Hi, we need a new lead toy for the autumn range: a talking robot for children from three years, with its own remote, that speaks French and English. It should ask quiz questions, tell stories, record and replay the child's voice, shuffle and dance across the floor, turn its head and shoot soft foam discs. Parents buy it as a learning toy and children want it for the shooting, so it has to do both well. Plan on 60,000 sets a year. It sells in the middle of the toy shelf, so cost counts on every piece.

It has to stay under 450 mm tall and 250 mm wide with the arms down, and the whole set with cells under 1.5 kg. It runs on ordinary AA cells, on smooth indoor floors, at 0.2 m/s or better, and mustn't fall over on a 5 degree slope. The head turns at least 35 degrees each way. The arms move as it walks, but a child must also be able to pose them, with the elbow bending to a right angle, and forcing an arm must not break anything inside. It holds at least eight discs at once and throws them a metre or more, and no disc may carry more than 0.08 J. The remote's controls must take a 20 N shove. EN 71 and EN IEC 62115 apply, so the cells must be locked away from small hands.

We have our own moulding hall and toolroom, a paint and pad-printing line and hand assembly. Around us are the usual toy suppliers: electronics, motors, speakers, wire and sheet metal, springs, rubber, foam, textiles, die casting and packaging. Show me how you'd build it.

**Design reasoning**

**What the brief asks of the mechanics**

I size the drives for the full 1.5 kg, although the remote doesn't ride along. On a 5 degree slope, with 5 % rolling drag, the robot needs 1.5 × 9.81 × (0.087 + 0.05) = 2.0 N at the floor. The other hard cases are a child forcing an arm or the head, a disc that jams, and a robot leaning back. Five things move under power: two feet, the head, the disc feeder and the launcher.

**Walking without walking**

| Choice | Options | Verdict |
|---|---|---|
| Travel | Powered hips that lift each foot | Standing on one leg, 40.5 mm off centre, takes 1.5 × 9.81 × 0.0405 = 0.6 N m at the hip, 18 times what a small toy gearbox gives. Out. |
| | Rigid body on wheels | Simple, but it only glides and can't shuffle. |
| | **Driven wheels in each shoe, free hips** | Together the feet glide, in turn they shuffle, opposed they turn the robot. |
| Throwing | Spring plunger | It needs a latch and can stay cocked with the power off. |
| | **Spinning rubber rotor** | It stops when the power is cut, and its speed limits the disc's energy. |
| Arms | Fixed to the leg linkage | A child's hand would load the linkage. |
| | **Linked through a friction ring** | It is meant to swing with the legs and slip by hand. |

**Keeping the torso upright on free hips**

Each leg is 121 mm from hip to ankle and swings 10 degrees each way. Both hang on one 5 mm steel pin. With 15 N on one leg, 25 mm outside the torso's bearing, the pin sees 15 × 25 / 12.3 = 30 MPa.

A bar as long as the leg, set 13 mm behind it, makes a parallelogram that keeps sole and torso parallel. Its eyes have 0.1 and about 0.17 mm of play, so the torso can pitch 0.135 / 13 rad = 0.6 degrees each way. A rocker in the chest joins arms that rise from both thighs: one leg goes back as the other goes forward. The same arms swing the shoulders by 19 degrees.

The shoes carry 32 mm tyres 31 mm behind the ankle and hard rollers 47 mm ahead of it. A skid under the heel, about 0.8 mm off the floor, catches a backward lean.

**One gearbox, four times**

Feet, neck and feeder share one gearbox: three 10:40 stages of module 0.5, or 64:1. All five motors are the same 130-size can, at 0.7 mN m and 10,000 rpm under load. I count 90 % for each stage.

| Axis | Needs | Gets |
|---|---|---|
| Feet | 2.0 N for both | 0.7 × 64 × 0.73 = 33 mN m each; 33 / 16 = 2 N each, 4 N for both |
| Neck, with a further 12:44 stage | 0.32 kg × (0.05 m)² × 44 rad/s² = 35 mN m, to bring an estimated 320 g head up to speed in 0.1 s | 0.7 × 235 × 0.66 = 108 mN m, up to 256 degrees/s |
| Feeder | a foam disc's friction | 33 / 9.5 = 3.5 N at mid-stroke |
| Launcher | spins freely between discs | 0.7 mN m, direct |

Wheel speed is 10,000 / 64 = 156 rpm, or 0.26 m/s. The gearbox shafts run in plain greased bores. A rubber ring in the neck pinion slips at the hard stops and when a child twists the head.

**Getting one disc out at a time**

The discs are foam rings 38 mm across and 3 mm thick, stacked in a tube under a lid in the crown. A crank moves a flat pusher 19 mm. The lowest disc meets the rotor after 8 to 10 mm and is pushed on to about 16 mm, so the rotor can get hold of it. The cover over the channel leaves 4.2 mm, so the second disc can't follow. Rotor and far wall are 36.4 mm apart, which squeezes the disc by 1.6 mm.

A disc rolling along the wall leaves at half the rim's speed. At the motor's free 12,500 rpm that is π × 0.025 × 208 / 2 = 8.2 m/s. With 0.5 g it carries 0.017 J, or about 0.026 J with its spin.

**Cells, boards and wires**

Five AA cells give 7.5 V fresh and still 6 V at 1.2 V each, which is what the motors want; four would sag to 4.8 V. Side by side they take 75 mm of a 122 mm chest. Each door hooks in at one end and has a captive screw at the other. A 2 A resettable fuse, a MOSFET against reversed cells and a 0.35 A fuse for each motor protect the wiring.

One pair of leads runs down each leg, with slack at hip and ankle. A 12-core loom passes through the neck's 19.5 mm bore. Two small switches give the head's middle and the feeder's home position; all other moves are timed.

**What each piece is made of**

At 60,000 sets, moulds pay for every plastic piece. The shells are halves with walls of about 2 mm and about one degree of draft. Leg and forearm halves are even fore and aft, so one mould serves both sides.

| Pieces | Material | Process and what it asks |
|---|---|---|
| Body, head and remote shells, doors, trim, leg bars, gear cases, launcher housing, speaker holders, joystick and knob | ABS | Injection moulded; most large openings that shut off in the mould lean 3.5 degrees |
| Light ring, ear rings, eye guide | PC | Injection moulded; a fine texture in the tools frosts the rings |
| Double gears, neck pinion, clutch hub, wheels, rollers, stride arms, hub caps, pusher, rotor | Acetal | Injection moulded; gates kept off running faces |
| Motor pinions, output gears, rocker, shoulder hubs, neck, crank | PA6 | Injection moulded; nylon meets acetal in every mesh but the one between the two double gears |
| Tyres, rotor tread | TPE | Injection moulded; the tread goes straight onto its rotor |
| Key mats | Silicone | Pressed onto carbon pills |
| Output shafts, hip pin, lid pin | C10C steel | Cut and formed from wire |
| Bar pin | C45 steel | Cut, chamfered, zinc-plated |
| Cell contacts | Spring steel | Stamped, bent, nickel-plated |
| Boards | FR4 | Reflow soldered |
| Discs | Foam | Die cut, hole and rim in one stroke |

Motors, speakers, microphone, switches, O-rings, spindles, clips and screws are bought. Of the 84 screws, 82 are one size, 2.6 × 8.

**Order of assembly and service**

1. Build the gearboxes, then close each shoe round its drive and each leg round its shoe.
2. Join the legs on the cross pins, with the rocker between them; build the arms.
3. Build launcher, face and ears into the front hair, then close the head.
4. Fit contacts, neck drive and main board in the torso's back; add head, hips and arms.
5. Plug in the leads and close the chest, with its keypad already in the front.
6. Build the remote, and fit cells and doors in both.

Service goes the same way backwards. Only shoulder caps, remote plate, knob, microphone and ear lamps are glued.

**Check against the brief**

| Target | Verdict |
|---|---|
| Under 450 mm tall, 250 mm wide | Met: 400 and 220 mm |
| Set under 1.5 kg | Met: 1,107 g + 7 cells × 23 g = 1,268 g |
| 0.2 m/s | Met: 0.26 m/s at the motor's loaded speed |
| Stable at 5 degrees | To be tested; with the centre of mass an estimated 200 mm up and 6 mm behind the ankles, the wheels allow (31 - 6) / 200, or 7 degrees backward |
| Head 35 degrees each way | Met: 40 |
| Ordinary AA cells | Met: five, and two in the remote |
| Talks, records and replays | To be tested on finished boards; they are drawn bare, so French and English speech, quiz and stories, and a receiver for the remote's infrared lamp, must still be worked out |
| Arms move as it walks, and can be posed | Not shown yet: the hubs swing 19 degrees each way, but the O-rings' grip must be worked out against an arm's weight, for the swing and for a held pose |
| Elbow to a right angle | Met: 0 to 90 degrees |
| Forced arm does no harm | To be tested; the shoulder's ring slips, but the elbow has hard stops, where tongue, fork and pin need a strength sum first |
| Eight discs | Met: nine, a stack of 27 mm in the 85.6 mm from deck to lid |
| One metre of throw | To be tested; 8.2 m/s from 315 mm up gives 2 m before drag and slip |
| 0.08 J | Met by calculation: 0.026 J, and 0.067 J even if a disc left at the rim's full 16.4 m/s |
| 20 N on the remote | To be tested; the stick's stem sees 16 MPa, but its flange, its seat and the keys need a trial |
| EN 71, EN IEC 62115 | To be tested; the doors need a tool and their screws are captive |
| Cost | Not costed; moulds, bought parts and line time must be priced before release |

The weak spots come from my own choices and stay open. With no encoders, unequal motors will make the robot drift; the buyer must say if that will do, or the wheels need sensors. The soles clear the floor by 2 mm and the heel skids by only 0.8 mm, so rugs are out. A stalled motor's fuse takes seconds to trip; the heat must be measured to EN IEC 62115, and the time-out shortened or the fuse made smaller if it is too much. The battery door's tabs pass the contacts by only 0.3 mm, so the bay's depth must be held closely. And 84 screws take time on the line.

design.py (build123d, millimetres) builds the pieces and their assembly, and ends with product, the parts list, where each made piece names the folder of its shop programs. Its other words: bodies: what moves as one, the first standing still; joins: how the copies of a body hold; joints: a tree, each at 0 in the pose drawn; stops: copies that meet at the end of a range; loops: pins that close a linkage; couples: gears, screws, belts and cables; followers: pushed along until they touch; rolls: how it runs on the floor; cables: drawn only; order: each copy with the way it comes from, and how far; show: about six seconds of the product at work; along: threaded on before the wire is fixed; beside: lies by the product; yearly: how many are made in a year; spec: the ratings, loads, sizes and flows of such a product; drives: what moves each axis; tools: tool points with their payload. Part 1 of 4:

FILE: design.py
"""A talking, shuffling, disc-shooting toy robot with its remote. It faces -y; its left is +x."""

import math
from bisect import bisect
from functools import cache
from itertools import accumulate

from build123d import *


# ---- Mouldings and screws
WALL = 2.0
RIB = 1.4
DRAFT = 1.0  # outer walls
FINE_DRAFT = 0.6  # ribs, bosses and bores
SHUT_OFF = 3.5  # the lean of an opening's edge where the mould's halves shut on each other
COVE, ROOT = WALL / 2, RIB / 2  # inside radii between walls, and at the foot of ribs and bosses
GATE_SINK = 0.5  # room for a gate's vestige where another piece lies close
PLAY = 0.25  # running clearance on a diameter
SCREW_D, SCREW_L, SCREW_HEAD, SCREW_PITCH = 2.6, 8, 4.9, 0.9  # pan-head tapping screw
PILOT, PILOT_DEPTH, SCREW_HOLE = 2.05, 14, 2.8
BOSS_D, WELL_D, WELL_BORE, WELL_FLOOR, NEST = 5.4, 8.0, 5.3, 1.8, 1.0
DOOR_SCREW_L, SCREW_NECK, SCREW_NECK_L, CAPTIVE_HOLE = 10, 1.9, 3, 2.2  # a door's screw is necked, and its thread is wider than the door's hole
LIP_FROM, LIP_TO, LIP_HIGH, LIP_PLAY = 1.1, 1.9, 1.0, 0.1  # the stepped lip of a seam, from the outer face
PANEL_LINE, PANEL_DEEP = 0.8, 0.5
WEB, WEB_FOOT, WEB_HEAD, WEB_LOW, WEB_HIGH = 0.5, 1.0, 0.9, 0.6, 2.2  # a key's web at 40 degrees; in 45 Shore A it snaps at 1.7 N under a digit key
PILL_D, PILL_T, KEY_TRAVEL, DOME_D, DOME_TRAVEL = 4, 0.5, 1.1, 7, 0.7  # carbon pill and its gap to the board
CAM_SWITCH, CAM_SWITCH_HOLES, PLUNGER_D, PLUNGER_OUT, PLUNGER_IN, PLUNGER_TRAVEL = (20, 6.5, 3.5), (9, 17), 2.5, 5, 4.5, 2.8  # it closes after 1 mm
RING_BORE, RING_CORD, RING_GAP = 8, 1.5, 1.2  # friction O-ring 8 x 1.5, squeezed 20 %

# ---- Skeleton
HIP_Z, LEG_X, LEG = 162, 40.5, 121
SHOULDER_Z, ARM_X, UPPER_ARM = 252, 83, 40
STRIDE_MAX, ELBOW_MAX, NECK_MAX, LID_MAX = 10, 90, 40, 100
STRIDE, HEAD_TURN = 6.5, -31
ARM_RAISE = {1: 74, -1: 5}
ELBOW_BEND = {1: 20, -1: 20}
ANKLE_Z = HIP_Z - LEG * math.cos(math.radians(STRIDE))


# ---- Skins. A row is (place along, from, to across, from, to along the pull, fullness, parting).
def evenly(rows):
    """Rows that lie evenly about the middle, from (place, half width, one bulge, other bulge, fullness[, parting])."""
    return tuple((s, -half, half, low, high, n, mid[0] if mid else 0) for s, half, low, high, n, *mid in rows)


def soles(rows):
    """Rows of a shoe, from (height, toe, heel, half width, fullness)."""
    return tuple((z, toe, heel, -half, half, n, 0) for z, toe, heel, half, n in rows)


SHOE_BAND = soles([(2, -72, 65, 36.5, 3), (4, -73, 66, 37.5, 3), (19, -72, 65, 36.5, 3), (22, -69.5, 63, 34, 3)])
SHOE_UPPER = soles([(15, -69.5, 63, 33.8, 3), (22, -68.5, 62, 33.2, 3), (28, -62, 59, 32.5, 3), (33, -52, 54, 30.5, 3), (37, -41, 45, 28.5, 2.9),
                    (40, -31, 32, 26.5, 2.7), (44, -25, 25, 24, 2.5), (49, -19, 20, 20, 2.4), (52, -10, 12, 13, 2.3)])
LEG_ROWS = evenly([(-138, 33, -37, 37.5, 2.8), (-120, 34, -37, 38, 2.8), (-105, 32.5, -33.5, 37, 2.6), (-90, 29.5, -28.5, 34, 2.4),
                   (-76, 26, -25, 28.5, 2.3), (-64, 24, -24, 24, 2.1), (-48, 24, -23.7, 23.7, 2.1), (-32, 24, -23.5, 22.6, 2.1),
                   (-15, 23.5, -23, 21.5, 2.2), (0, 21.5, -22, 17, 2.2), (9, 16.5, -20, 11.5, 2.2), (14, 10.5, -16, 7.5, 2.2), (16, 6, -11, 5, 2.2)])
TORSO_ROWS = evenly([(136, 12, -21, 21, 3), (138, 19, -27, 27, 3.2), (143, 28, -31, 30, 3.5), (152, 38, -34, 33, 3.6), (165, 47, -36.5, 35, 3.5),
                     (175, 50.5, -38.2, 35.8, 3.1), (182, 50.5, -39, 36, 2.85), (188, 47.5, -39.5, 36, 2.9), (195, 47.5, -40, 36.2, 2.9),
                     (210, 56, -41, 37.2, 2.7), (226, 62.5, -42, 39, 2.6), (240, 67, -42.5, 40, 2.6), (252, 68, -42.5, 40, 2.6),
                     (264, 66.5, -41, 38, 2.6), (273, 63, -35, 33, 2.5), (278, 56, -26, 26, 2.5), (282, 44, -13, 13, 2.5)])
UPPER_ARM_ROWS = evenly([(-25, 13, -16, 11, 3, 0), (-22.5, 18, -18, 14, 3, 0), (-19, 21, -19, 15.5, 2.8, 0), (-8, 22.5, -18.5, 15.5, 2.5, -1),
                         (0, 23, -18, 14, 2.4, -3), (8, 21.5, -18, 10.5, 2.3, -5), (15, 17.5, -18, 5, 2.2, -7.5), (20, 11.5, -17.5, -1, 2.2, -9),
                         (23, 4, -15, -5.5, 2.2, -10)])
FOREARM_ROWS = evenly([(-93, 3.5, 8, 14, 2.2, 11), (-87, 9, 6, 16, 2.2, 11), (-76, 14, 1.5, 19, 2.3, 10.2), (-60, 18, -6, 22.5, 2.3, 8.5),
                       (-44, 20, -11.5, 25.5, 2.4, 6), (-30, 20.5, -14.5, 26.5, 2.4, 3.5), (-21, 18, -16.5, 27, 2.5, 2),
                       (-13, 14, -17.5, 26, 2.7, 1), (-4, 13, -17.5, 24, 2.9, 0), (4, 12, -17, 20.5, 3, 0), (9, 8.5, -15.5, 17, 3, 0), (12, 3.5, -13, 13.5, 3, 0)])
FIST_SEAM = -5
FIST_ROWS = evenly([(z, half, low, high, n, FIST_SEAM) for z, half, low, high, n in [
    (-95, 13, -13, 1, 4.5), (-92, 15, -16.5, 6, 4.5), (-86, 15.8, -18.2, 8, 4.5), (-78, 15.8, -17.8, 7.3, 4), (-68, 15.4, -16.6, 6.3, 3.4),
    (-57, 15, -15.5, 2.6, 3), (-47, 11.5, -12, -1, 2.6)]])
FACE_ROWS = evenly([(280.4, 31.5, -31.5, 31.5, 2), (283, 32.5, -32.5, 32.5, 2), (286.5, 40, -38.5, 38.5, 2.1), (292, 46, -44.5, 44, 2.2),
                    (301, 52, -50.5, 50, 2.3), (314, 56.5, -54.5, 54, 2.4), (328, 58, -56, 56, 2.4), (342, 57.5, -56.5, 56, 2.4),
                    (356, 55, -54.5, 54, 2.4), (368, 49, -51, 49, 2.3), (378, 40.5, -44.5, 42, 2.3), (385, 28.5, -33, 30, 2.2), (389, 11, -15, 13, 2)])
HAIR_ROWS = evenly([(286.5, 48, -43, 45, 2.2), (288, 51, -46, 48, 2.2), (294, 52.5, -49.5, 51, 2.2), (305, 58, -55.5, 57, 2.3), (320, 61.5, -58.5, 61, 2.4),
                    (338, 62, -59.5, 63, 2.4), (356, 59, -57.5, 61, 2.4), (370, 52, -53.5, 55, 2.3), (381, 42, -46.5, 45, 2.3), (389, 30, -36, 33, 2.2),
                    (393.5, 13, -18, 15, 2)])


# ---- Gearbox, the same in both feet, neck and feeder: output on z, motor toward -x and -z, parted at y = 0
MODULE, PINION_TEETH, WHEEL_TEETH, SHIFT, BACKLASH = 0.5, 10, 40, 0.35, 0.14  # backlash in modules
STAGE = WHEEL_TEETH / PINION_TEETH
STEP = MODULE * (PINION_TEETH + WHEEL_TEETH) / 2
MOTOR_U = -3 * STEP
GEAR_FACE, PINION_FACE, GEAR_PITCH, GEAR_1_Z = 2.8, 3.4, 3.2, -5.6
SPINDLE_D, SPINDLE_L, SHAFT_D, GRIP = 2, 14, 3, 0.06  # grip: the interference of a press fit on a knurl
SEAT_D, GEAR_SEAT = 4, (GEAR_1_Z + 2 * GEAR_PITCH, 4.6)  # the output gear's seat; it is pressed on as far as the seat's shoulder
CASE_IN, CASE_OUT, CASE_HIGH, CASE_WALL = 6.1, 8.1, 12.1, 1.4
MOTOR_D, MOTOR_FLATS, MOTOR_L, MOTOR_BOSS, MOTOR_SHAFT, MOTOR_TAB = 20.1, 15.1, 25, 6.1, 9, 6.6  # 130-size can
CASE_SCREWS = ((15.2, -4), (-52.2, -20))
CASE_EARS = ((15.8, 4.4), (-53, 4.4))
EAR_THICK = 1.8

# ---- Foot, about the point of the floor under the ankle
AXLE_Y, DRIVE_X, AXLE_L = 31, -4, 41
TYRE_D, RIM_D, TYRE_W, WHEEL_W, STRETCH = 32, 25, 7, 8.4, 0.97
ROLLER_Y, ROLLER_D, ROLLER_W, ROLLER_PIN_L = -47, 16, 12, 32
BAR_Y, BAR_DROP, BAR_THICK, BAR_PIN_D, BAR_PIN_L = 13, 8, 3.6, 4, 92
BAR_PLAY, BAR_GUIDES = (0.1, 0.25), (-36, -78)  # on the steel pin, and on the small end of the shoe's drafted boss: the torso pitches 0.6 degrees each way
TRUNNION_X, TRUNNION_D = 17, 8
TRUNNION_L, TRUNNION_BORE, TRUNNION_LEAD = 19.5, 4.6, 0.5  # from the floor of the shoe's socket into the shin's wall
SKID_Y, SKID_Z, SKID_WIDE = 60, 0.9, 16  # under the heel; it takes the robot when it leans back
SHOE_SCREWS = ((0, -62, 11.5), (0, -27, 34))
BAR_POST = (-BAR_THICK / 2 - 0.2, BAR_Y, ANKLE_Z - BAR_DROP)

# ---- Leg, about the hip axis
HIP_PIN_D, HIP_PIN_L = 5, 108
CLIP_GROOVE, CLIP_D, CLIP_T, CLIP_ROOM = 4, 9, 0.7, 1.0  # E-clip DIN 6799, between the inner half's bearing and the stride arm
LEG_LIP = (-95, 4)
SHIN_SCREWS = ((0, -23.5, -100), (0, 23.5, -100))
ARM_PLATE, ARM_WIDE, ARM_SLOT = 3, 11, (26, 64)  # stride arm
CLIP_X = LEG_X - (ARM_PLATE + CLIP_ROOM) / 2
THIGH_SCREW = (-ARM_PLATE / 2, 0, -21)
SHIN_RIM = ((40, -111), (33, -113.5), (29.5, -116.5), (25, -121), (19.5, -127.5), (13, -134))
SHIN_PEAK = ((0, -109.3), (4, -109.6), (13, -112.8), (23, -118), (27, -128), (27, -140), (0, -140))
KNEE_Z, KNEE_R, KNEE_BORE, KNEE_HIGH, KNEE_TILT = -56.5, 31, 24.1, 13, 7
KNEE_SCREWS = ((-16.4, -19.5, -54.5), (-16.4, 19.5, -54.5))

# ---- Torso
SIDE_X, CHEEK_X, CHEEK = 61, 17, 1.8
COLLAR_Z, DRUM_R, DRUM_Z, DRUM_FOOT = 274.5, 32, 279.6, 0.5
HIP_ARCH = ((31, -40), (28.5, -22), (26, -10), (23, 2), (18, 11), (9, 17.5))  # y, and z from the hip axis
ARCH_X = CHEEK_X - 0.35  # the arch's inner edge, at the seam
PELVIS_DECK_Z, WAIST_DECK_Z, NECK_DECK_Z, DECK = 170, 186, 269, 1.6
ROCKER_Z, ROCKER_D, ROCKER_BEAM, LEVER, PIN_D = 194, 6, 3.8, 32, 4
ROCKER_WEB = (11, 2.4)  # deep and thick, at its middle
BELT, TORSO_LIP = ((55, 187), (0, 183)), (189, 218)  # the line over the pelvis, at the flank and in the middle
LEVER_X, HUB_RIB_X, HUB_D, SPINDLE, FLANGE_X, CAP_X = 43, 47, 19, 8, 63.4, 71  # shoulder hub
CAP_KEY, CAP_FLATS = 1.6, 5.5  # the spindle's flatted end, which keeps the ring's drag off the screw
TORSO_SCREWS = ((-44.5, 0, 272), (44.5, 0, 272), (-53.5, 0, 225), (53.5, 0, 225), (0, 0, 145))
KEY_Z, CHEST_Y, RING_A, RING_B, RING_WIDE = 224, -42.5, 38, 35, 7
KEY_BOARD_Y, BOARD, KEY_TOP, PLATE_Y, MAT = -31.2, 1.6, -46, -44.3, 1.0
KEY_SCREWS = tuple((x, KEY_BOARD_Y, KEY_Z + z) for x in (-31.5, 31.5) for z in (-27.5, 27.5))
DIGIT_D, DIGIT_PITCH, DIGIT_COLUMNS = 8.5, 12.4, ((-17.8, 3), (-8.4, 4), (1, 3))
DIGITS = tuple((x, (k - (n - 1) / 2) * DIGIT_PITCH) for x, n in DIGIT_COLUMNS for k in range(n))
MODE_KEYS = tuple(tuple((x, z * s) for x, z in key) for s in (1, -1) for key in (((9, 2), (27, 2), (25, 10.5), (9, 10.5)), ((7.5, 14.2), (23, 14.2), (13, 22), (5, 23.5))))
MAIN_BOARD_Y, MAIN_BOARD_Z, MAIN_BOARD = -4, 224, (66, 46)
MAIN_SCREWS = ((-28, MAIN_BOARD_Y, 232), (0, MAIN_BOARD_Y, 232), (-28, MAIN_BOARD_Y, 206), (28, MAIN_BOARD_Y, 206))
CELL_D, CELL_L, CELL_PITCH, CELL_GAP = 14.3, 50.3, 15, 2.7  # AA cell, IEC LR6
BAY_L = CELL_L + 2 * CELL_GAP
BAY_Y, BAY_Z, PACK_Y, PACK_X, PACK_Z, DOOR_X, DOOR_Z, DOOR = 26.8, 229, 45, 42, (195.5, 268), 40, (199.5, 266), 1.8  # the bay is so deep that the door's tabs pass over the contacts
CELL_Y = BAY_Y + CELL_D / 2 + 0.1
DISH, DISH_D, DISH_FLOOR = 1.6, 7.4, 1.2  # a door's screw lies flush in this
DOOR_SCREW, DOOR_TABS = (0, PACK_Y - DOOR - DISH, 261.8), (-20, 20)
STRIP, STRIP_BEND, STRIP_HIGH, STRIP_TAG, BARB = 0.2, 1, 14.6, (2.4, 4.6), 0.25  # cell contacts
LINK_ARCH = 22  # a link contact stands on two feet, and spans the rounded corner of the bay between them
LEAF_ROOT, LEAF_L, LEAF_W, LEAF_SLIT, LEAF_ANGLE, LEAF_FREE = 12.6, 7, 6, 0.6, 21, 10  # a leaf presses with 1.5 to 3 N on cells of 49.2 to 50.5
POST_HIGH, POST_WEB, POST_WIDE, POST_SLOT, POST_NIP = 12, 1.9, 4.4, 1.0, 0.15  # the T-posts that wedge the contacts' edges
SWITCH_Y, SWITCH_Z, SWITCH_HOLES, SWITCH_TRAVEL = 25.6, 179, 19, 4

# ---- Neck
NECK_MODULE, NECK_PINION_TEETH, NECK_TEETH = 0.8, 12, 44
NECK_D, NECK_BORE, NECK_GEAR_Z, NECK_FLANGE = 24, 19.5, 256.5, (34, 28, 283, 2)
NECK_DRIVE_X, NECK_DRIVE_Z = MOTOR_U / 2, 247.5
NECK_DRIVE_Y = math.sqrt((NECK_MODULE * (NECK_PINION_TEETH + NECK_TEETH) / 2) ** 2 - NECK_DRIVE_X ** 2)
NECK_SHAFT, FEED_SHAFT = (-8.5, 17.6), (-8.5, 13.4)
CLUTCH_Z, CLUTCH_SLEEVE = 8.4, 5.4
CLUTCH_FLOOR, CLUTCH_RING_Z, CLUTCH_MOUTH = 6.2, 8.1, 9.7  # the pinion's cup, and the ring in it
RING_LEAD, RING_LEAD_ANGLE, RING_LEAD_EDGE = 1.0, 18, 0.3  # lead-ins for the ring on hub and cup, as in ISO 3601-2
NECK_CAM_R, NECK_CAM_Z, NECK_SWITCH_X = 14.5, 264.4, 17.5  # the switch changes over when the head faces front
NECK_CAM_ANGLES = (36, -12, -40)  # the foot of its ramp, and the two ends of its crest

# ---- Arm, about the shoulder axis and the elbow axis
TONGUE_W, TONGUE_R, FORK, ELBOW_PLAY = 20, 11, 20.6, 0.1
UPPER_ARM_SCREWS = ((0, -11.2, -13.4), (0, 11.2, -13.4))
FLANGE_R, EPAULETTE_R, EPAULETTE_W, EPAULETTE_ANGLE = 22, 25.4, 13, 80
EPAULETTE_PEGS = tuple(polar(17.5, a) for a in (45, 135))
WRIST_CUT = ((-25, -46.7), (-6, -46.7), (2.6, -55), (7, -67.5), (8.6, -86), (8.6, -100), (-25, -100))
GUARD_WINDOW = ((-10.4, -78.7), (-5.6, -86.5), (0, -91.4), (5.6, -86.5), (10.4, -78.7))  # behind the fist; it leaves a land where the wall would run out thin
WRIST_TAB = (FIST_SEAM + 1.2, FIST_SEAM + 3.2)
WRIST_SCREWS = tuple((WRIST_TAB[0], y, -37) for y in (-5.5, 5.5))
ELBOW_SCREW, FOREARM_LIP = (0, 0, 0), (-58, -16)
GUARDS = {1: (15.5, 24, -34), -1: (11.5, 19, -12)}  # the arches of the forearm's outer and inner plates: half width, height, foot
CUFF = (-13.8, 6, -41)  # the wrist's lug: face, half width, top
FIST_SCREW, FINGER, THUMB_CREASES = (FIST_SEAM, 3, -72), 7.8, (-68, -78)

# ---- Head, about the neck axis
HAIR_WALL, LOCK, LOCK_EDGE = 2.2, 1.9, 0.4
FRINGE = (((-47, 270), (-46, 300), (-47, 320), (-46, 340), (-40, 353)), ((-40, 353), (-28, 359), (-13, 362)),
          ((-13, 362), (-1, 361), (12, 363.5), (23, 370), (31, 376)),
          ((31, 376), (32.5, 366), (37, 357), (43, 347), (46.5, 336), (47, 320), (46.5, 300), (48, 270)))
FRINGE_HALF, FRINGE_Z, FRINGE_Y = 47, 300, (-41, -53)  # the opening flares about this height; its width and its height are true at these depths
CREASES = (((-13, 361), (-11, 370), (-4, 379), (5, 384)), ((31, 375), (35, 381)), ((41, 373), (46, 362), (50, 346), (52, 326), (52, 305)))
MOUTH_W, MOUTH_Z, EYE_X, EYE_Z, EYE_A, EYE_B, EYE_LINE, MIC_Z, MIC_Y = 42, (311.5, 318.5), 21.5, 342, 10.2, 12.2, 2.6, 301, -46.3
EAR_X, EAR_Z, EAR_R, EAR_HIGH, EAR_HOLE, EAR_SCREW_R, EAR_LED_R, EAR_BACK, SPEAKER_D = 58, 336, 28, 6.3, 19.8, 23.7, 22.8, -5.5, 36
FACE_SCREWS, HAIR_SCREWS = ((-41, 0, 299), (41, 0, 299)), ((-44.5, 0, 367), (44.5, 0, 367))
HAIR_LIPS = ((291, 304), (366, 382))
GUIDE_Y, EYE_BOARD_Y, EYE_BOARD = -45, -39, (66, 36)
EYE_SCREWS = ((0, EYE_BOARD_Y, EYE_Z - 10), (0, EYE_BOARD_Y, EYE_Z + 10))
BAND_TOP, BAND_FLAT, BAND_END, BAND_END_Z, BAND_WALL = 397.6, 30, 54, 372, 1.8
LID_A, LID_B, LID_THICK, LID_HINGE, KNUCKLE, LID_PIN_L = 29.5, 22.5, 2.2, (0, 29, 396.4), 24, 35  # top
LID_TAIL, LID_STOP, LID_LUG = 4.4, 14, 4.5

# ---- Sockets on the boards, (x, y) about each board's middle
MAIN_SOCKETS = {"supply": (29, -9), "neck": (29, 0), "left foot": (19.5, -18.5), "right foot": (-19.5, -18.5), "keypad": (-16, 18.5), "head": (0, -18), "neck switch": (28.5, 18.5)}
EYE_SOCKETS = {"head": (-13, 0), "microphone": (-12, 10), "right ear": (-14, -9), "left ear": (14, -9), "launcher": (14, 10)}
KEYPAD_SOCKET, REMOTE_SOCKET, LAMP_PADS = (-16, 5), (-10, -30), (1.27, -48.5)
POWER_PITCH, SIGNAL_PITCH, LEAD_D, LOOM_D, RIBBON_T = 2, 1.25, 0.8, 3.2, 0.9

# ---- Launcher
DISC_D, DISC_HOLE, DISC_T = 38, 14, 3
DECK_Z, GATE, CHANNEL, COVER = 312, 4.2, 19.6, 1.6
COVER_Z = DECK_Z + GATE
DECK_OUTLINE = ((-22.5, -48), (22.5, -48), (44, -27), (44, -5), (48, -5), (48, 5), (44, 5), (42, 33), (22, 50.5), (-26, 50.5), (-36, 41), (-44, 5), (-48, 5),
                (-48, -5), (-44, -5), (-32, -36))
DECK_RIB_X, DECK_SCREWS = 45.7, ((-26.5, -30), (-36, 4), (28, 18))
FEED_X, FEED_Y, FEED_Z, CRANK, PUSHER_T, PUSHER_TAIL = -16, 35, 329.5, 9.5, 2.4, -30
PUSHER_CLEAR = 2  # how far behind the magazine's bore the pusher parks
CAM_R, CAM_NOSE, CAM_PEAK, FEED_SWITCH_X = 8, 5, 10.5, FEED_X + 13.5  # the crank's cam closes its switch 24 degrees before the pusher is home
ROTOR_X, ROTOR_Y, ROTOR_Z, ROTOR_D, ROTOR_HIGH, ROTOR_MOTOR_Z = 29.3, -20, DECK_Z + 0.5, 25, 3, 319.4
ROTOR_RIM, ROTOR_FLANGE, ROTOR_KEYS = 16, 22, (9.4, 8, 1.6)  # the tyre is moulded round the flange and through its holes: radius, count, size
MOTOR_CAP_SCREW = (37.5, -4.5, ROTOR_MOTOR_Z + MOTOR_L - 13)
TUBE_TOP, TUBE_WALL, TUBE_EAR_Z = 395.4, 1.5, 386
BAND_SCREWS = ((-25.2, 0, TUBE_EAR_Z), (25.2, 0, TUBE_EAR_Z))

# ---- Remote, lying on its back with the joystick toward -y
REMOTE_ENDS, REMOTE_SEAM, REMOTE_TOP, REMOTE_BOARD_Z = ((-28, 31), (36, 26)), 21, 34, 23
REMOTE_PLACE, REMOTE_TURN = (135, -45, 0), -140
STICK_Y, PAD_R, CROSS_L, CROSS_W, CROSS_DOMES, KNOB_D, KNOB_Z = -29, 27, 27, 8, 12.5, 16, 50
STICK_FOOT, STICK_TILT, STICK_BALL, STICK_SEAT = REMOTE_TOP - WALL - 3, 5, 4, 2.5
STICK_Z = REMOTE_BOARD_Z + BOARD + 1.6
REMOTE_KEY_D, FIRE_KEY = 11, (0, 48, 19, 9.5)
REMOTE_KEYS = ((-18, -8.5), (18, -8.5), *((x * wide, y + 2 * (x == 0)) for y, wide in ((5.5, 16), (19.5, 15), (33.5, 14)) for x in (-1, 0, 1)))
REMOTE_BAY_Y, REMOTE_BAY_Z, REMOTE_DOOR = 8, 16.6, (19.6, -30, 41)  # the door reaches so far past the bay that its tab hooks in behind the contacts
REMOTE_SWITCH_Y, REMOTE_SWITCH_Z = 50, 12.3
REMOTE_SCREWS = tuple((x, y, REMOTE_BOARD_Z) for x, y in ((-20, -41), (20, -41), (-16, 45.5), (16, 45.5), (0, -5.5)))
REMOTE_PROPS = tuple((x, y, REMOTE_BOARD_Z) for x in (-14.5, 14.5) for y in (8, 26))  # posts on the bay's roof carry the board under the keys
LAMP_Y = REMOTE_ENDS[0][0] - REMOTE_ENDS[0][1] + WALL + 1.1
STATUS_LAMP, STATUS_D, PLATE_NOTCH = (-13, -46), 2.6, (11, 1.2)
REMOTE_GATE = (0, -11, REMOTE_TOP)  # the top's gate, under the plate


# ---- Ways of building
X, Y, Z = Vector(1, 0, 0), Vector(0, 1, 0), Vector(0, 0, 1)
SIDEWAYS, FORE_AFT = (Z, Y, X), (Z, X, Y)  # a skin's axes: along, across, pull
FAR = 90  # beyond any wall


def tan(degrees):
    return math.tan(math.radians(degrees))


def polar(radius, degrees):
    return radius * math.cos(math.radians(degrees)), radius * math.sin(math.radians(degrees))


def fade(t):
    """0 up to t = 0, 1 from t = 1, and smooth between."""
    t = min(max(t, 0), 1)
    return t * t * (3 - 2 * t)


def spread(rows, count):
    """So many rows at even steps, on curves that pass through the given ones and never overshoot them."""
    steps = [math.hypot(b[0] - a[0], max(abs(v - u) for u, v in zip(a[1:5], b[1:5]))) for a, b in zip(rows, rows[1:])]
    rates = [[(v - u) / h for u, v in zip(a, b)] for a, b, h in zip(rows, rows[1:], steps)]
    slopes = [rates[0], *([2 * p * q / (p + q) if p * q > 0 else 0 for p, q in zip(a, b)] for a, b in zip(rates, rates[1:])), rates[-1]]
    marks, out = [0, *accumulate(steps)], []
    for i in range(count):
        s = i * marks[-1] / (count - 1)
        k = min(bisect(marks, s) - 1, len(steps) - 1)
        t, h = (s - marks[k]) / steps[k], steps[k]
        out.append([(1 + 2 * t) * (1 - t) ** 2 * a + t * (1 - t) ** 2 * h * p + t * t * (3 - 2 * t) * b + t * t * (t - 1) * h * q
                    for a, b, p, q in zip(rows[k], rows[k + 1], slopes[k], slopes[k + 1])])
    return out


def row_inside(fine, s, inset):
    """The row at s of the surface that lies so far inside the finely spread one."""
    near = [(r, math.sqrt(inset ** 2 - (r[0] - s) ** 2)) for r in fine if abs(r[0] - s) < inset]
    own = min(fine, key=lambda r: abs(r[0] - s))
    return [s, *(max(r[i] + d for r, d in near) if i % 2 else min(r[i] - d for r, d in near) for i in range(1, 5)), *own[5:]]


def half_outline(row, side, axes, lean, tilt, spans, relief, inset, past):
    """Half an outline, on one side of the parting. It leans in by its draft, and its plane by the tilt."""
    s, a0, a1, low, high, n, mid = row
    foot = mid - side * past
    middle, half, rise = (a0 + a1) / 2, (a1 - a0) / 2, abs((high if side > 0 else low) - foot)
    narrow = min(lean * rise, 0.6 * half)
    turns = [k * math.pi / 200 for k in range(201)]
    ups = [math.sin(t) ** (2 / n) if 0 < k < 200 else 0 for k, t in enumerate(turns)]
    fine = [(middle + (half - narrow * u) * math.copysign(abs(math.cos(t)) ** (2 / n), math.cos(t)), rise * u) for t, u in zip(turns, ups)]
    run = [0, *accumulate(math.dist(p, q) for p, q in zip(fine, fine[1:]))]
    points = [fine[0]]
    for k in range(1, spans):
        i = bisect(run, run[-1] * k / spans) - 1
        t = (run[-1] * k / spans - run[i]) / (run[i + 1] - run[i])
        a, h = (p + (q - p) * t for p, q in zip(fine[i], fine[i + 1]))
        points.append((a, h + (relief(a, s, h - past + inset) if relief else 0)))
    along, across, pull = axes
    up = pull * side + along * tilt
    spots = [along * s + across * a + pull * foot + up * h for a, h in (*points, fine[-1])]
    ways = [(across * -narrow + up * (way * rise)).normalized() * (run[-1] / spans) for way in (1, -1)]
    return Wire([Edge.make_spline(spots, ways, parameters=list(range(spans + 1)), scale=False), Edge.make_line(spots[-1], spots[0])])


def skin(rows, side, axes, inset=0.0, count=24, spans=12, relief=None, facets=False, open_foot=False):
    """The half of a sculpted body on one side of its parting, drafted for that pull; with an inset, the room inside it."""
    fine = [[u + (v - u) * k / 60 for u, v in zip(a, b)] for a, b in zip(rows, rows[1:]) for k in range(60)] + [rows[-1]] if facets else spread(rows, 900)
    first, last = rows[0][0] + (0 if open_foot else inset), rows[-1][0] - inset
    if inset:
        margin = 0.9 if facets else 0.3
        places = [r[0] for r in (rows if facets else spread(rows, 3 * count)) if first + margin < r[0] < last - margin]
        rows = [row_inside(fine, s, inset) for s in (first, *places, last)]
    rows = rows if facets else spread(rows, count)
    wires, level = [], max(r[6] for r in rows) - min(r[6] for r in rows) < 1e-6
    past = 1.0 if inset else 0.3 * level  # a room reaches past the parting
    for k, row in enumerate(rows):
        a, b = rows[max(k - 1, 0)], rows[min(k + 1, len(rows) - 1)]
        steep = min(math.hypot(1, max(abs(b[1] - a[1]), abs(b[2] - a[2])) / (b[0] - a[0])), 3)
        tilt = tan(DRAFT) * (1 - 2 * k / (len(rows) - 1)) ** 3
        wires.append(half_outline(row, side, axes, tan(1.5 * DRAFT) * steep, tilt, spans, relief, inset, past))
    half = Solid.make_loft(wires, ruled=facets)
    return half.split(Plane(axes[2] * rows[0][6], z_dir=axes[2] * side)) if level and not inset else half


def seam_strips(rows, axes, span, insets, heights):
    """A strip along the parting on each flank of a skin, between two insets and two heights."""
    along, across, pull = axes
    fine, count = spread(rows, 900), round((span[1] - span[0]) / 4)
    steps = [[row_inside(fine, span[0] + (span[1] - span[0]) * k / count, inset) for inset in insets] for k in range(count + 1)]
    return [Solid.make_loft([Wire.make_polygon([along * r[0] + across * r[flank] + pull * (r[6] + h) for r, h in ((a, heights[0]), (b, heights[0]), (b, heights[1]), (a, heights[1]))])
                             for a, b in steps]) for flank in (1, 2)]


def lips(rows, axes, *spans):
    """The tongues on the rim of a skin's back or outer half."""
    return [strip for span in spans for strip in seam_strips(rows, axes, span, (LIP_FROM, LIP_TO), (0.3, -LIP_HIGH))]


def rebates(rows, axes, *spans):
    """The steps in the other half's rim that take them."""
    return [strip for a, b in spans for strip in seam_strips(rows, axes, (a - 0.4, b + 0.4), (LIP_FROM - LIP_PLAY, WALL + 0.7), (0.6, -LIP_HIGH - LIP_PLAY))]


def post(at, way, length, d, draft=FINE_DRAFT):
    """A round post or hole from a point along a way; it widens by its draft."""
    plane = Plane(Vector(at), z_dir=way)
    return Solid.make_cone(d / 2, d / 2 + length * tan(draft), length, plane) if draft else Solid.make_cylinder(d / 2, length, plane)


def block(at, way, length, wide, high, draft=FINE_DRAFT):
    """A rib or pocket from the middle of its small end along an axis; it widens by its draft. Its sizes follow in the order x, y, z."""
    across, up = (v for v in (X, Y, Z) if abs(v.dot(way)) < 0.5)
    grow = length * tan(draft)
    plane = Plane(Vector(at), x_dir=across, z_dir=across.cross(way))
    plane = Plane(plane.from_local_coords((-wide / 2, 0, -high / 2)), x_dir=across, z_dir=plane.z_dir)
    return Solid.make_wedge(wide, length, high, -grow, -grow, wide + grow, high + grow, plane)


def box(x0, x1, y0, y1, z0, z1):
    return Solid.make_box(abs(x1 - x0), abs(y1 - y0), abs(z1 - z0), Plane((min(x0, x1), min(y0, y1), min(z0, z1))))


def slab(points, way, length, draft=0.0, radius=0.0):
    """A flat outline, with its corners rounded, drawn out along a way; it narrows by its draft."""
    face = Face(Wire.make_polygon(points))
    face = face.fillet_2d(radius, face.vertices()) if radius else face
    face = face if face.normal_at().dot(way) > 0 else -face
    return Solid.extrude_taper(face, way * length, draft) if draft else Solid.extrude(face, way * length)


def cored(at, way, depth=PILOT_DEPTH, d=PILOT):
    """A hole from its mouth along a way; it narrows by its draft."""
    return post(at, way, depth, d, -FINE_DRAFT)


def tube(at, way, length, d, bore):
    return post(at, way, length, d) - cored(at, way, length, bore)


def wings(at, way, length=30):
    """Two short ribs on a boss, whose ends are a shoulder for what sits on it."""
    return block(at, way, length, WELL_D, 1.2) - post(at, way, length, BOSS_D - 1, 0)


def boss(at, way, length=FAR):
    """A screw boss from its end along the screw's way, cored for the thread."""
    return post(at, way, length, BOSS_D) - cored(at, way)


def well(at, way, length=FAR):
    """The post that meets a boss from the side of the screw's head."""
    return post(at, -way, length, WELL_D)


def nest(at, way):
    """The collar on a well that takes the end of its boss and so locates the two halves."""
    return post(Vector(at) - way * 0.5, way, NEST + 0.5, WELL_D - 0.3, 0) - post(at, way, 2 * NEST, BOSS_D + PLAY, 0)


def well_bore(at, way):
    """Room for the screw's head and the driver, and the hole in the well's floor."""
    return post(Vector(at) - way * WELL_FLOOR, -way, FAR, WELL_BORE) + post(at, -way, 2 * WELL_FLOOR, SCREW_HOLE, 0)


def off_parting(edges, way):
    """Of a half's edges, those that don't lie in its parting or past it."""
    return [e for e in edges if e.center().dot(way) > 0.1]


def boss_roots(room):
    """Where the bosses last taken from a room meet its wall, less the floors of their holes."""
    return [e for e in room.edges(Select.NEW) if e.length > math.pi * BOSS_D]


def rounded(solid, way, radius):
    """A solid that stands on the parting, with its other edges rounded."""
    return solid.fillet(radius, off_parting(solid.edges(), way))


def seat(at, way, through=WELL_FLOOR):
    """The place of a screw that passes through so much before it enters its boss."""
    return Location(Plane(Vector(at) - way * through, z_dir=-way))


def toothed(module, teeth, shift, turn=0.0):
    """The outline of a 20 degree involute spur gear, with a tooth on +x."""
    pitch, alpha = module * teeth / 2, math.radians(20)
    base, root, tip = pitch * math.cos(alpha), pitch - module * (1.25 - shift), pitch + module * (1 + shift * (0.7 if shift > 0 else 1))

    def flank(tooth, side, radius):
        slope = math.acos(base / max(radius, base))
        half = (math.pi / 2 + 2 * shift * math.tan(alpha) - BACKLASH) / teeth + math.tan(alpha) - alpha - math.tan(slope) + slope
        return Vector(*polar(radius, turn + 360 * tooth / teeth + side * math.degrees(half)))

    start, edges = max(base, root), []
    for k in range(teeth):
        for side in (-1, 1):
            edges.append(Edge.make_three_point_arc(*(flank(k, side, r) for r in (start, (start + tip) / 2, tip))))
            edges += [Edge.make_line(flank(k, side, root), flank(k, side, start))] if root < base else []
        edges += [Edge.make_line(flank(k, -1, tip), flank(k, 1, tip)), Edge.make_line(flank(k, 1, root), flank(k + 1, -1, root))]
    face = Face(Wire(edges))
    return face if face.normal_at().Z > 0 else -face


def turned(points):
    """A solid of revolution about z from its half section, (radius, height[, rounding]) point by point."""
    section = Face(Wire.make_polygon([(r, 0, z) for r, z, *_ in points]))
    for r, z, rounding in (p for p in points if len(p) > 2):
        section = section.fillet_2d(rounding, section.vertices().sort_by_distance((r, 0, z))[:1])
    return Solid.revolve(section, 360, Axis.Z)


def oval(steps, centre_z):
    """A solid along y through ellipses: (half width, half height, y) step by step."""
    return Solid.make_loft([Wire.make_ellipse(a, b, Plane((0, y, centre_z), x_dir=X, z_dir=-Y)) for a, b, y in steps], ruled=True)


# ---- The outer forms: each gives the half on one side, or with an inset its room
def shoe_form(side, inset=0.0):
    return skin(SHOE_BAND, side, SIDEWAYS, inset * 0.8, spans=16, facets=True) + skin(SHOE_UPPER, side, SIDEWAYS, inset, 20, 16)


def leg_form(side, inset=0.0):
    return skin(LEG_ROWS, side, SIDEWAYS, inset, 30, open_foot=True)


def chest_swell(x, z, depth):
    """The chest rises to a flat round the light ring."""
    return (-CHEST_Y - depth) * fade((1.5 - math.hypot(x / RING_A, (z - KEY_Z) / RING_B)) / 0.48)


def torso_form(side, inset=0.0):
    """Chest and pelvis with flat sides for the arms, a trough for the collar and the neck's drum in it."""
    way, floor = Y * side, COLLAR_Z - inset
    trunk = skin(TORSO_ROWS, side, FORE_AFT, inset, 44, 24, chest_swell if side < 0 else None)
    sides = block(way * FAR + Z * KEY_Z, -way, FAR + 5, 2 * (SIDE_X - inset - FAR * tan(FINE_DRAFT)), 200)
    trough = [(s * x, side * 50, z) for s in (1, -1) for x, z in ((DRUM_R + 2.5 + inset / 2, floor - 1), (DRUM_R + 25 + inset / 2, floor + 17))[::s]]
    drum = evenly([(z, DRUM_R, -DRUM_R, DRUM_R, 2) for z in (COLLAR_Z - 9, DRUM_Z)])
    return ((trunk & sides) - slab(trough, -way, 55, DRAFT)) + skin(drum, side, FORE_AFT, inset, facets=True)


def upper_arm_form(side, inset=0.0):
    """The shoulder's ball, the elbow's tongue with the heel that stops it straight and, on the inner half, the round flange."""
    r, start = TONGUE_R - inset, -side * bool(inset)
    outline = Face(Wire.make_polygon([(start, y, z) for y, z in ((-r, -19), (r, -19), (r, -UPPER_ARM - r), (-r, -UPPER_ARM - r))]))
    outline = outline.fillet_2d(r - 0.01, [v for v in outline.vertices() if v.Y < 0 and v.Z < -UPPER_ARM])
    outline = outline if outline.normal_at().X * side > 0 else -outline
    tongue = Solid.extrude_taper(outline, X * side * (TONGUE_W / 2 - inset + bool(inset)), DRAFT)
    flange = post((FLANGE_X - ARM_X + inset, 0, 0), X, 20, 2 * (FLANGE_R - inset), DRAFT).split(Plane((inset / 2 - 6.2, 0, 0), z_dir=(-1, 0, -0.17)))
    return skin(UPPER_ARM_ROWS, side, SIDEWAYS, inset, 20) + ([tongue, flange] if side < 0 else [tongue])


def forearm_form(side, inset=0.0):
    return skin(FOREARM_ROWS, side, SIDEWAYS, inset, 30)


def thumb(y, z, depth):
    return 2.4 * fade((-1 - y) / 4) * fade((y + 16) / 4) * fade((z + 87) / 9) * fade((-60 - z) / 11)


def fist_form(side, inset=0.0):
    return skin(FIST_ROWS, side, SIDEWAYS, inset, spans=20, relief=thumb if side < 0 else None, facets=True)


def features(x, z, depth):
    """Nose, eye hollows and the scoop of the lower lip."""
    nose = 6 * math.exp(-(x / 6.5) ** 2 - ((z - 330) / (7 if z > 330 else 4.5)) ** 2)
    lip = 2.2 * fade((1.15 - math.hypot(x / 20, (z - MOUTH_Z[0]) / 6.5)) / 0.55)
    return nose - lip - math.exp(-((abs(x) - 17) / 11) ** 2 - ((z - EYE_Z) / 11) ** 2)


@cache
def face_form(inset=0.0):
    return skin(FACE_ROWS, -1, FORE_AFT, inset, 48, 44, features)


def locks(x, z, depth):
    """The hair stands up in locks with creases between them."""
    def apart(p, q):
        t = min(max(((x - p[0]) * (q[0] - p[0]) + (z - p[1]) * (q[1] - p[1])) / math.dist(p, q) ** 2, 0), 1)
        return math.dist((x, z), (p[0] + t * (q[0] - p[0]), p[1] + t * (q[1] - p[1])))

    return LOCK * fade((depth - 26) / 10) * (1 - math.exp(-(min(apart(p, q) for line in CREASES for p, q in zip(line, line[1:])) / 2.8) ** 2))


@cache
def hair_form(side, inset=0.0):
    """The hair with flat seats for the ears; at the back it runs down into the neck."""
    combed = side < 0 and not inset
    hair = skin(HAIR_ROWS, side, FORE_AFT, inset, *((52, 60, locks) if combed else (30, 16)))
    hair &= block(Y * side * FAR + Z * EAR_Z, Y * -side, FAR + 5, 2 * (EAR_X - inset - FAR * tan(FINE_DRAFT)), 200)
    return hair + skin(FACE_ROWS[:5], side, FORE_AFT, inset, 12) if side > 0 else hair


# ---- Bought parts
def pan_screw(length, neck=0.0):
    r = SCREW_D / 2
    shank = [(r, -neck - 0.4), (SCREW_NECK / 2, -neck), (SCREW_NECK / 2, 0)] if neck else [(r, 0)]
    with BuildPart() as screw:
        add(turned([(0, -length), (0.25, -length), (r, 2.08 - length), *shank, (SCREW_HEAD / 2, 0), (SCREW_HEAD / 2, 1.25), (1.65, 2.16), (0, 2.16)]))
        with Locations((0, 0, 2.16)):  # cross recess
            Box(2.4, 0.6, 2, mode=Mode.SUBTRACT)
            Box(0.6, 2.4, 2, mode=Mode.SUBTRACT)
    return screw.part


def make_screw():  # TAPPING 2.6x8
    return pan_screw(SCREW_L)


def make_door_screw():  # captive, as EN IEC 62115 asks of a battery cover
    return pan_screw(DOOR_SCREW_L, SCREW_NECK_L)


def make_hip_clip():  # DIN 6799, open toward +x
    with BuildPart() as clip:
        with BuildSketch():
            Circle(CLIP_D / 2)
            Circle(CLIP_GROOVE / 2, mode=Mode.SUBTRACT)
            Polygon((0, -1.7), (2, -1.7), (CLIP_D / 2, -2.1), (CLIP_D / 2, 2.1), (2, 1.7), (0, 1.7), align=None, mode=Mode.SUBTRACT)
        extrude(amount=CLIP_T)
    return clip.part


def make_key_pill():
    """Conductive rubber; its face, on z = 0, bridges a key's two pads."""
    with BuildPart() as pill:
        Cylinder(PILL_D / 2, PILL_T, align=(Align.CENTER, Align.CENTER, Align.MIN))
    return pill.part


def pin(d, length, start=0.0):
    with BuildPart() as rod:
        with Locations((0, 0, start + length / 2)):
            Cylinder(d / 2, length)
        chamfer(rod.edges().filter_by(GeomType.CIRCLE), d / 10)
    return rod.part


def make_spindle():  # ISO 2338
    return pin(SPINDLE_D, SPINDLE_L)


def make_roller_pin():  # ISO 2338
    return pin(SHAFT_D, ROLLER_PIN_L)


def o_ring(bore):
    with BuildPart() as ring:
        Torus((bore + RING_CORD) / 2, RING_CORD / 2)
    return ring.part


def make_friction_ring():
    return o_ring(RING_BORE)


def make_lid_ring():
    return o_ring(SPINDLE_D)


def make_motor():
    """130-size can, its front on z = 0, flats toward y."""
    with BuildPart() as motor:
        for top, length, less in ((0, MOTOR_L - 5, 0), (5 - MOTOR_L, 5, 1)):  # can and end cap
            with BuildSketch(Plane.XY.offset(top)):
                Circle((MOTOR_D - less) / 2)
                Rectangle(MOTOR_D + 1, MOTOR_FLATS - less, mode=Mode.INTERSECT)
            extrude(amount=-length)
        fillet(motor.faces().sort_by(Axis.Z)[-1].edges(), 0.9)
        add([post((0, 0, 0), Z, 1.6, MOTOR_BOSS, 0), post((0, 0, -MOTOR_L), -Z, 1.5, MOTOR_BOSS, 0)])
        Cylinder(SPINDLE_D / 2 + 0.02, 5.2, mode=Mode.SUBTRACT)
        with Locations((-MOTOR_TAB, 0, -MOTOR_L - 1.5), (MOTOR_TAB, 0, -MOTOR_L - 1.5)):
            Box(0.4, 2, 3)  # terminals
    return motor.part


def make_motor_shaft():
    return pin(SPINDLE_D, MOTOR_SHAFT + 2.5, -2.5)


def make_cell():  # AA, IEC LR6
    with BuildPart() as cell:
        r = CELL_D / 2
        add(turned([(0, 0), (r - 0.4, 0), (r, 0.5), (r, 48.6), (r - 0.4, 49.1), (2.55, 49.1), (2.55, CELL_L), (0, CELL_L)]))
    return cell.part


def make_speaker():
    """Its rim on z = 0, sounding toward +z."""
    with BuildPart() as speaker:
        r = SPEAKER_D / 2
        add(turned([(0, -1.6), (5.8, -2.3), (r - 2.4, -0.6), (r - 2.4, 0), (r, 0), (r, -1.2), (15.3, -1.2), (14.7, -3.5), (8, -3.5), (8, -5.5), (0, -5.5)]))
        with Locations((0, -11.2, -3.8)):
            Box(6, 5, 0.6)  # solder pads
    return speaker.part


def make_microphone():
    with BuildPart() as capsule:
        Cylinder(3, 2.7, align=(Align.CENTER, Align.CENTER, Align.MIN))
        fillet(capsule.edges().group_by(Axis.Z)[-1], 0.25)
        with Locations((-1.1, 0, 0), (1.1, 0, 0)):
            Cylinder(0.65, 0.4)  # solder pads
    return capsule.part


def make_lamp():  # LED 3
    with BuildPart() as lamp:
        Cylinder(1.5, 5.16, align=(Align.CENTER, Align.CENTER, Align.MIN))
        fillet(lamp.edges().group_by(Axis.Z)[-1], 1.4)
        Cylinder(1.9, 1, align=(Align.CENTER, Align.CENTER, Align.MIN))
        with Locations((-1.25, 0, -2), (1.25, 0, -2)):
            Box(0.5, 0.5, 4)
    return lamp.part

def make_infrared_lamp():
    """A 3 mm lamp whose legs are cranked toward +y, to lie on their lands under the board."""
    rise, end = REMOTE_BOARD_Z - REMOTE_SEAM - 0.25, LAMP_Y - LAMP_PADS[1] - 1.2
    with BuildPart() as lamp:
        Cylinder(1.5, 5.16, align=(Align.CENTER, Align.CENTER, Align.MIN))
        fillet(lamp.edges().group_by(Axis.Z)[-1], 1.4)
        Cylinder(1.9, 1, align=(Align.CENTER, Align.CENTER, Align.MIN))
        path = ((0, 0), (0, -3), (rise, -3 - rise), (rise, end))
        for x in (-LAMP_PADS[0], LAMP_PADS[0]):
            add(slab([(x - 0.25, y + s * 0.25, z) for s in (1, -1) for y, z in path[::s]], X, 0.5))
    return lamp.part


def make_cam_switch():
    """Detector switch, lying on z = 0; its plunger stands out of its front, on x = 0, and its tags out of its back."""
    length, wide, thick = CAM_SWITCH
    with BuildPart() as body:
        with BuildSketch():
            with Locations((length / 2, 0)):
                RectangleRounded(length, wide, 0.6)
            with Locations(*((x, 0) for x in CAM_SWITCH_HOLES)):
                Circle(SCREW_HOLE / 2, mode=Mode.SUBTRACT)
        extrude(amount=thick)
        add([box(length, length + 2.5, y - 0.5, y + 0.5, thick / 2 - 0.15, thick / 2 + 0.15) for y in (-1.5, 1.5)])
        add(post((0, 0, thick / 2), X, PLUNGER_TRAVEL + PLUNGER_IN, PLUNGER_D + 0.1, 0), mode=Mode.SUBTRACT)
    return body.part


def make_cam_plunger():
    """Standing right out."""
    r, z = PLUNGER_D / 2, CAM_SWITCH[2] / 2
    with BuildPart() as plunger:
        add(post((PLUNGER_IN, 0, z), -X, PLUNGER_OUT + PLUNGER_IN, PLUNGER_D, 0))
        fillet(plunger.edges().filter_by(GeomType.CIRCLE).sort_by(Axis.X)[0], r - 0.1)
    return plunger.part


def make_switch():
    """Slide switch with a screw plate; the plate's front is on z = 0."""
    with BuildPart() as body:
        with BuildSketch():
            RectangleRounded(SWITCH_HOLES + 5, 7.4, 1.5)
            with Locations((-SWITCH_HOLES / 2, 0), (SWITCH_HOLES / 2, 0)):
                Circle(SCREW_HOLE / 2, mode=Mode.SUBTRACT)
        extrude(amount=-0.6)
        add(box(-6.4, 6.4, -3.5, 3.5, -7, -0.6))
        add([box(x - 0.6, x + 0.6, -0.2, 0.2, -10, -7) for x in (-4.7, 0, 4.7)])
        Box(4.1 + SWITCH_TRAVEL, 3.2, 4, mode=Mode.SUBTRACT)
    return body.part


def make_switch_lever():
    with BuildPart() as lever:
        add(box(-2, 2, -1.5, 1.5, -1.95, 12))
    return lever.part


# ---- Gearbox
def case_outline(less, motor_only=False):
    """The gear room or the motor's room seen along y, as (x, 0, z) corners."""
    x0, x1 = MOTOR_U - MOTOR_D / 2 - 0.15 - CASE_WALL + less, MOTOR_U + MOTOR_D / 2 + 0.15 + CASE_WALL - less
    if motor_only:
        z0, z1 = -CASE_OUT - MOTOR_L - 0.15 - CASE_WALL + less, -CASE_OUT + (0.1 if less else 1)
    else:
        x1, z1 = CASE_HIGH - less, CASE_OUT - (CASE_OUT - CASE_IN) * less / CASE_WALL
        z0 = -z1
    return [(x, 0, z) for x, z in ((x0, z0), (x1, z0), (x1, z1), (x0, z1))]


def case_form(side, less=0.0):
    return [slab(case_outline(less, motor), Y * side, high - less, FINE_DRAFT) for motor, high in ((False, CASE_HIGH), (True, MOTOR_FLATS / 2 + 0.1 + CASE_WALL))]


def case_seats():
    """Half-round seats of shaft, spindles and motor, and the way out for the motor's tags."""
    return [post((0, 0, -10), Z, 20, SHAFT_D + 0.2, 0), *(post((-k * STEP, 0, -SPINDLE_L / 2 - 0.1), Z, SPINDLE_L + 0.2, SPINDLE_D + 0.02, 0) for k in (1, 2)),
            post((MOTOR_U, 0, -CASE_OUT - 1), Z, 4, MOTOR_BOSS + 0.1, 0), box(MOTOR_U - 8, MOTOR_U + 8, -3.1, 3.1, -CASE_OUT - MOTOR_L - 3, -CASE_OUT - MOTOR_L + 1)]


def case_half(side):
    way, top_1, foot_2 = Y * side, GEAR_1_Z + GEAR_FACE + PINION_FACE + 0.25, GEAR_1_Z + GEAR_PITCH - 0.25
    spacers = ((-2 * STEP, 3.4, top_1, CASE_OUT - 1), (-STEP, 3.3, 1 - CASE_OUT, foot_2), (-STEP, 3.3, top_1 + GEAR_PITCH, CASE_OUT - 1), (3, 1.6, 1 - CASE_OUT, foot_2 + GEAR_PITCH))
    with BuildPart() as half:
        add(case_form(side))
        fillet(off_parting(half.edges(Select.NEW), way), ROOT)
        for x, z in CASE_SCREWS:  # lugs, tied to the wall
            length = SCREW_L if side < 0 else WELL_FLOOR
            add([post((x, side * length, z), -way, length, BOSS_D), block((x - math.copysign(2.4, x), side * length, z), -way, length, 2.6, 2.6)])
        if side < 0:  # mounting ears
            for x, z in CASE_EARS:
                add([post((x, 0, z), way, EAR_THICK, 6.4, 0), box(x, x - math.copysign(4.4, x), 0, -EAR_THICK, z - 3.2, z + 3.2)])
        add([rounded(room, way, ROOT) for room in case_form(side, CASE_WALL)], mode=Mode.SUBTRACT)
        add([block((x, 0, (z0 + z1) / 2), way, CASE_HIGH - 1, wide, z1 - z0) for x, wide, z0, z1 in spacers])  # these set the gears' end play
        fillet(off_parting(half.edges(Select.NEW), way), 0.5)
        add(case_seats(), mode=Mode.SUBTRACT)
        add([post((x, 0, z), way, 10, PILOT if side < 0 else SCREW_HOLE, 0) for x, z in CASE_SCREWS], mode=Mode.SUBTRACT)
        if side < 0:
            add([post((x, 0, z), way, 10, SCREW_HOLE, 0) for x, z in CASE_EARS], mode=Mode.SUBTRACT)
    return half.part


def make_gear_case():
    return case_half(-1)


def make_gear_cover():
    return case_half(1)


def bored(part, d, lead_in, stop=FAR):
    """The part with a bore along z and a lead-in at its lower end; a blind bore's floor, at stop, sets how far it is pressed on."""
    low = part.bounding_box().min.Z
    return part - turned([(0, low), (d / 2 + lead_in, low), (d / 2, low + lead_in), (d / 2, stop), (0, stop)])


def make_motor_pinion():
    with BuildPart() as pinion:
        extrude(toothed(MODULE, PINION_TEETH, SHIFT, 180 / PINION_TEETH), 4.5)
    return bored(pinion.part, SPINDLE_D - 0.04, 0.15)


def make_double_gear():
    with BuildPart() as gear:
        extrude(toothed(MODULE, WHEEL_TEETH, -SHIFT), GEAR_FACE)
        add(turned([(3, 0), (7.6, 0), (7.3, 1.2), (3.3, 1.2)]), mode=Mode.SUBTRACT)  # web
        extrude(Pos(0, 0, GEAR_FACE) * toothed(MODULE, PINION_TEETH, SHIFT, 180 / PINION_TEETH), PINION_FACE)
    return bored(gear.part, SPINDLE_D + 0.15, 0.2)


def make_output_gear():
    with BuildPart() as gear:
        extrude(toothed(MODULE, WHEEL_TEETH, -SHIFT), GEAR_FACE)
        add(turned([(3.7, 0), (7.6, 0), (7.3, 1.2), (4, 1.2)]), mode=Mode.SUBTRACT)  # web
        Cylinder(3.5, CASE_IN - 0.35 - GEAR_SEAT[0], align=(Align.CENTER, Align.CENTER, Align.MIN))
        Hole(SHAFT_D / 2 + 0.15)  # it clears the knurls of the shaft's ends
    return bored(gear.part, SEAT_D - GRIP, 0.3, GEAR_SEAT[1] - GEAR_SEAT[0])


def shaft_section(low, high):
    """Half the section of an output shaft: pointed at both ends, and upset for the gear's seat."""
    r, seat_r, point = SHAFT_D / 2, SEAT_D / 2, SHAFT_D / 10
    return [(0, low), (r - point, low), (r, low + point), (r, GEAR_SEAT[0]), (seat_r, GEAR_SEAT[0] + 0.5), (seat_r, GEAR_SEAT[1] - 0.1), (seat_r - 0.1, GEAR_SEAT[1]), (r, GEAR_SEAT[1]),
            (r, high - point), (r - point, high), (0, high)]


def output_shaft(low, high):
    with BuildPart() as shaft:
        add(turned(shaft_section(low, high)))
    return shaft.part


def make_axle():
    return output_shaft(-AXLE_L / 2, AXLE_L / 2)


def make_neck_shaft():
    return output_shaft(*NECK_SHAFT)


def make_feeder_shaft():
    return output_shaft(*FEED_SHAFT)


# ---- Foot
def make_wheel():
    with BuildPart() as wheel:
        r = RIM_D / 2
        add(turned([(0, 0), (3.4, 0), (3.5, 0.4), (r + 1.2, 0.4), (r + 1.2, WHEEL_W - TYRE_W), (r, WHEEL_W - TYRE_W), (r - 0.08, WHEEL_W - 0.4), (r - 0.4, WHEEL_W),
                    (r - 1.6, WHEEL_W), (r - 1.75, 2.2, COVE), (3.4, 2.2, COVE), (3.25, WHEEL_W), (0, WHEEL_W)]))
    return bored(wheel.part, SHAFT_D - GRIP, 0.3)


def make_tyre():
    with BuildPart() as tyre:
        Cylinder(TYRE_D / 2, TYRE_W, align=(Align.CENTER, Align.CENTER, Align.MIN))
        fillet(tyre.edges().filter_by(GeomType.CIRCLE), 1)
        Cylinder(RIM_D / 2 * STRETCH, 3 * TYRE_W, mode=Mode.SUBTRACT)  # stretched over the rim
    return tyre.part


def make_roller():
    with BuildPart() as roller:
        r, h = ROLLER_D / 2, ROLLER_W / 2
        half = [(3, h), (3.1, 0.9), (r - 1.9, 0.9), (r - 1.8, h - 0.3), (r - 0.6, h - 0.3), (r - 0.1, h - 1)]
        add(turned([(0, h), *half, (r, 0), *((x, -z) for x, z in half[::-1]), (0, -h)]))
    return bored(roller.part, SHAFT_D - 0.04, 0.3)


def shoe_notches(side):
    """The openings of the sole for wheels and rollers, and of the instep for the leg bar and the motor's leads."""
    way, wheels = X * side, CASE_OUT + 0.3 + WHEEL_W + 1 + side * DRIVE_X
    sole = [block(way * reach + (0, y, 0), -way, reach + 2, at_seam - 2 * reach * tan(SHUT_OFF), 11, SHUT_OFF) for reach, y, at_seam in ((wheels, AXLE_Y, 27.5), (ROLLER_W + 1, ROLLER_Y, 17.5))]
    return [*sole, block(way * 3 + (0, 9, 52), -way, 5, 32, 17)]


def ankle_socket(side):
    return post((side * (TRUNNION_X - 0.2), 0, ANKLE_Z), X * side, 30, TRUNNION_D + PLAY)


def shoe_half(side):
    way, axle_z, case_x = X * side, TYRE_D / 2, side * DRIVE_X + CASE_OUT + 0.1
    wheel_end, motor_y = case_x + 0.5 + WHEEL_W, AXLE_Y + MOTOR_U
    sockets = ((wheel_end, AXLE_Y, axle_z), (ROLLER_W + 0.3, ROLLER_Y, ROLLER_D / 2))
    screws = (*SHOE_SCREWS, BAR_POST)
    with BuildPart() as room:
        add(shoe_form(side, WALL))
        fillet(off_parting(room.faces().sort_by(Axis.Z)[0].edges(), way), COVE)
        add([*((boss if side > 0 else well)(p, X) for p in screws), post((side * (TRUNNION_X - 1.8), 0, ANKLE_Z), way, 30, TRUNNION_D + 3.4)], mode=Mode.SUBTRACT)
        fillet(boss_roots(room), ROOT)
        add([block((0, motor_y - 6, axle_z + CASE_HIGH + 2.3), way, 40, RIB, 4), block((side * case_x, 8, 12), way, 40, RIB, 20),  # ribs over, beside and ahead of the gearbox
             block((0, motor_y - MOTOR_D / 2 - CASE_WALL - 1.1, 5), way, 40, RIB, 5)], mode=Mode.SUBTRACT)
        fillet(off_parting(room.edges(Select.NEW), way), ROOT)
        if side > 0:  # the bar's eye runs on the boss, between these ribs and the well opposite
            add(wings(Vector(BAR_POST) + X * (BAR_THICK + 0.4), X), mode=Mode.SUBTRACT)
        add([tube((side * x, y, z), way, 30, 6, SHAFT_D + PLAY + 0.05) for x, y, z in sockets], mode=Mode.SUBTRACT)
        add(block((side * (ROLLER_W + 0.3), ROLLER_Y, 4), way, 30, 3.4, 3), mode=Mode.SUBTRACT)  # ties the rollers' socket to the sole
    with BuildPart() as half:
        add(shoe_form(side))
        add(room.part, mode=Mode.SUBTRACT)
        add(block((side * SKID_WIDE / 2, SKID_Y, SKID_Z + 1), -way, SKID_WIDE / 2, 6, 2))
        add(boss(BAR_POST, X, 4) if side > 0 else [nest(p, X) for p in SHOE_SCREWS])
        add([*shoe_notches(side), ankle_socket(side)], mode=Mode.SUBTRACT)
        if side < 0:
            add([well_bore(p, X) for p in screws], mode=Mode.SUBTRACT)
    return half.part


def mirrored(part):
    with BuildPart() as twin:
        add(part.mirror(Plane.YZ))
    return twin.part


@cache
def make_left_shoe_outer():
    return shoe_half(1)


@cache
def make_left_shoe_inner():
    return shoe_half(-1)


def make_right_shoe_outer():
    return mirrored(make_left_shoe_outer())


def make_right_shoe_inner():
    return mirrored(make_left_shoe_inner())


# ---- Leg; it is even fore and aft, so that both legs share its halves
def leg_notches(side):
    """The arches of the shin's rim over instep and heel, the way out at the top for stride arm and leads, and the arches' peaks."""
    rim = [(s * y, z) for s in (-1, 1) for y, z in SHIN_RIM[::-s]]
    return [slab([(side * 45, y, z) for y, z in ((-40, -150), *rim, (40, -150))], X * -side, 50, 0, 2),
            block((side * (2 if side > 0 else 6), 0, 16), X * -side, 8, ARM_WIDE + 0.6, 12, SHUT_OFF),
            slab([(side * (x or -1), -50, z) for x, z in SHIN_PEAK], Y, 100)]
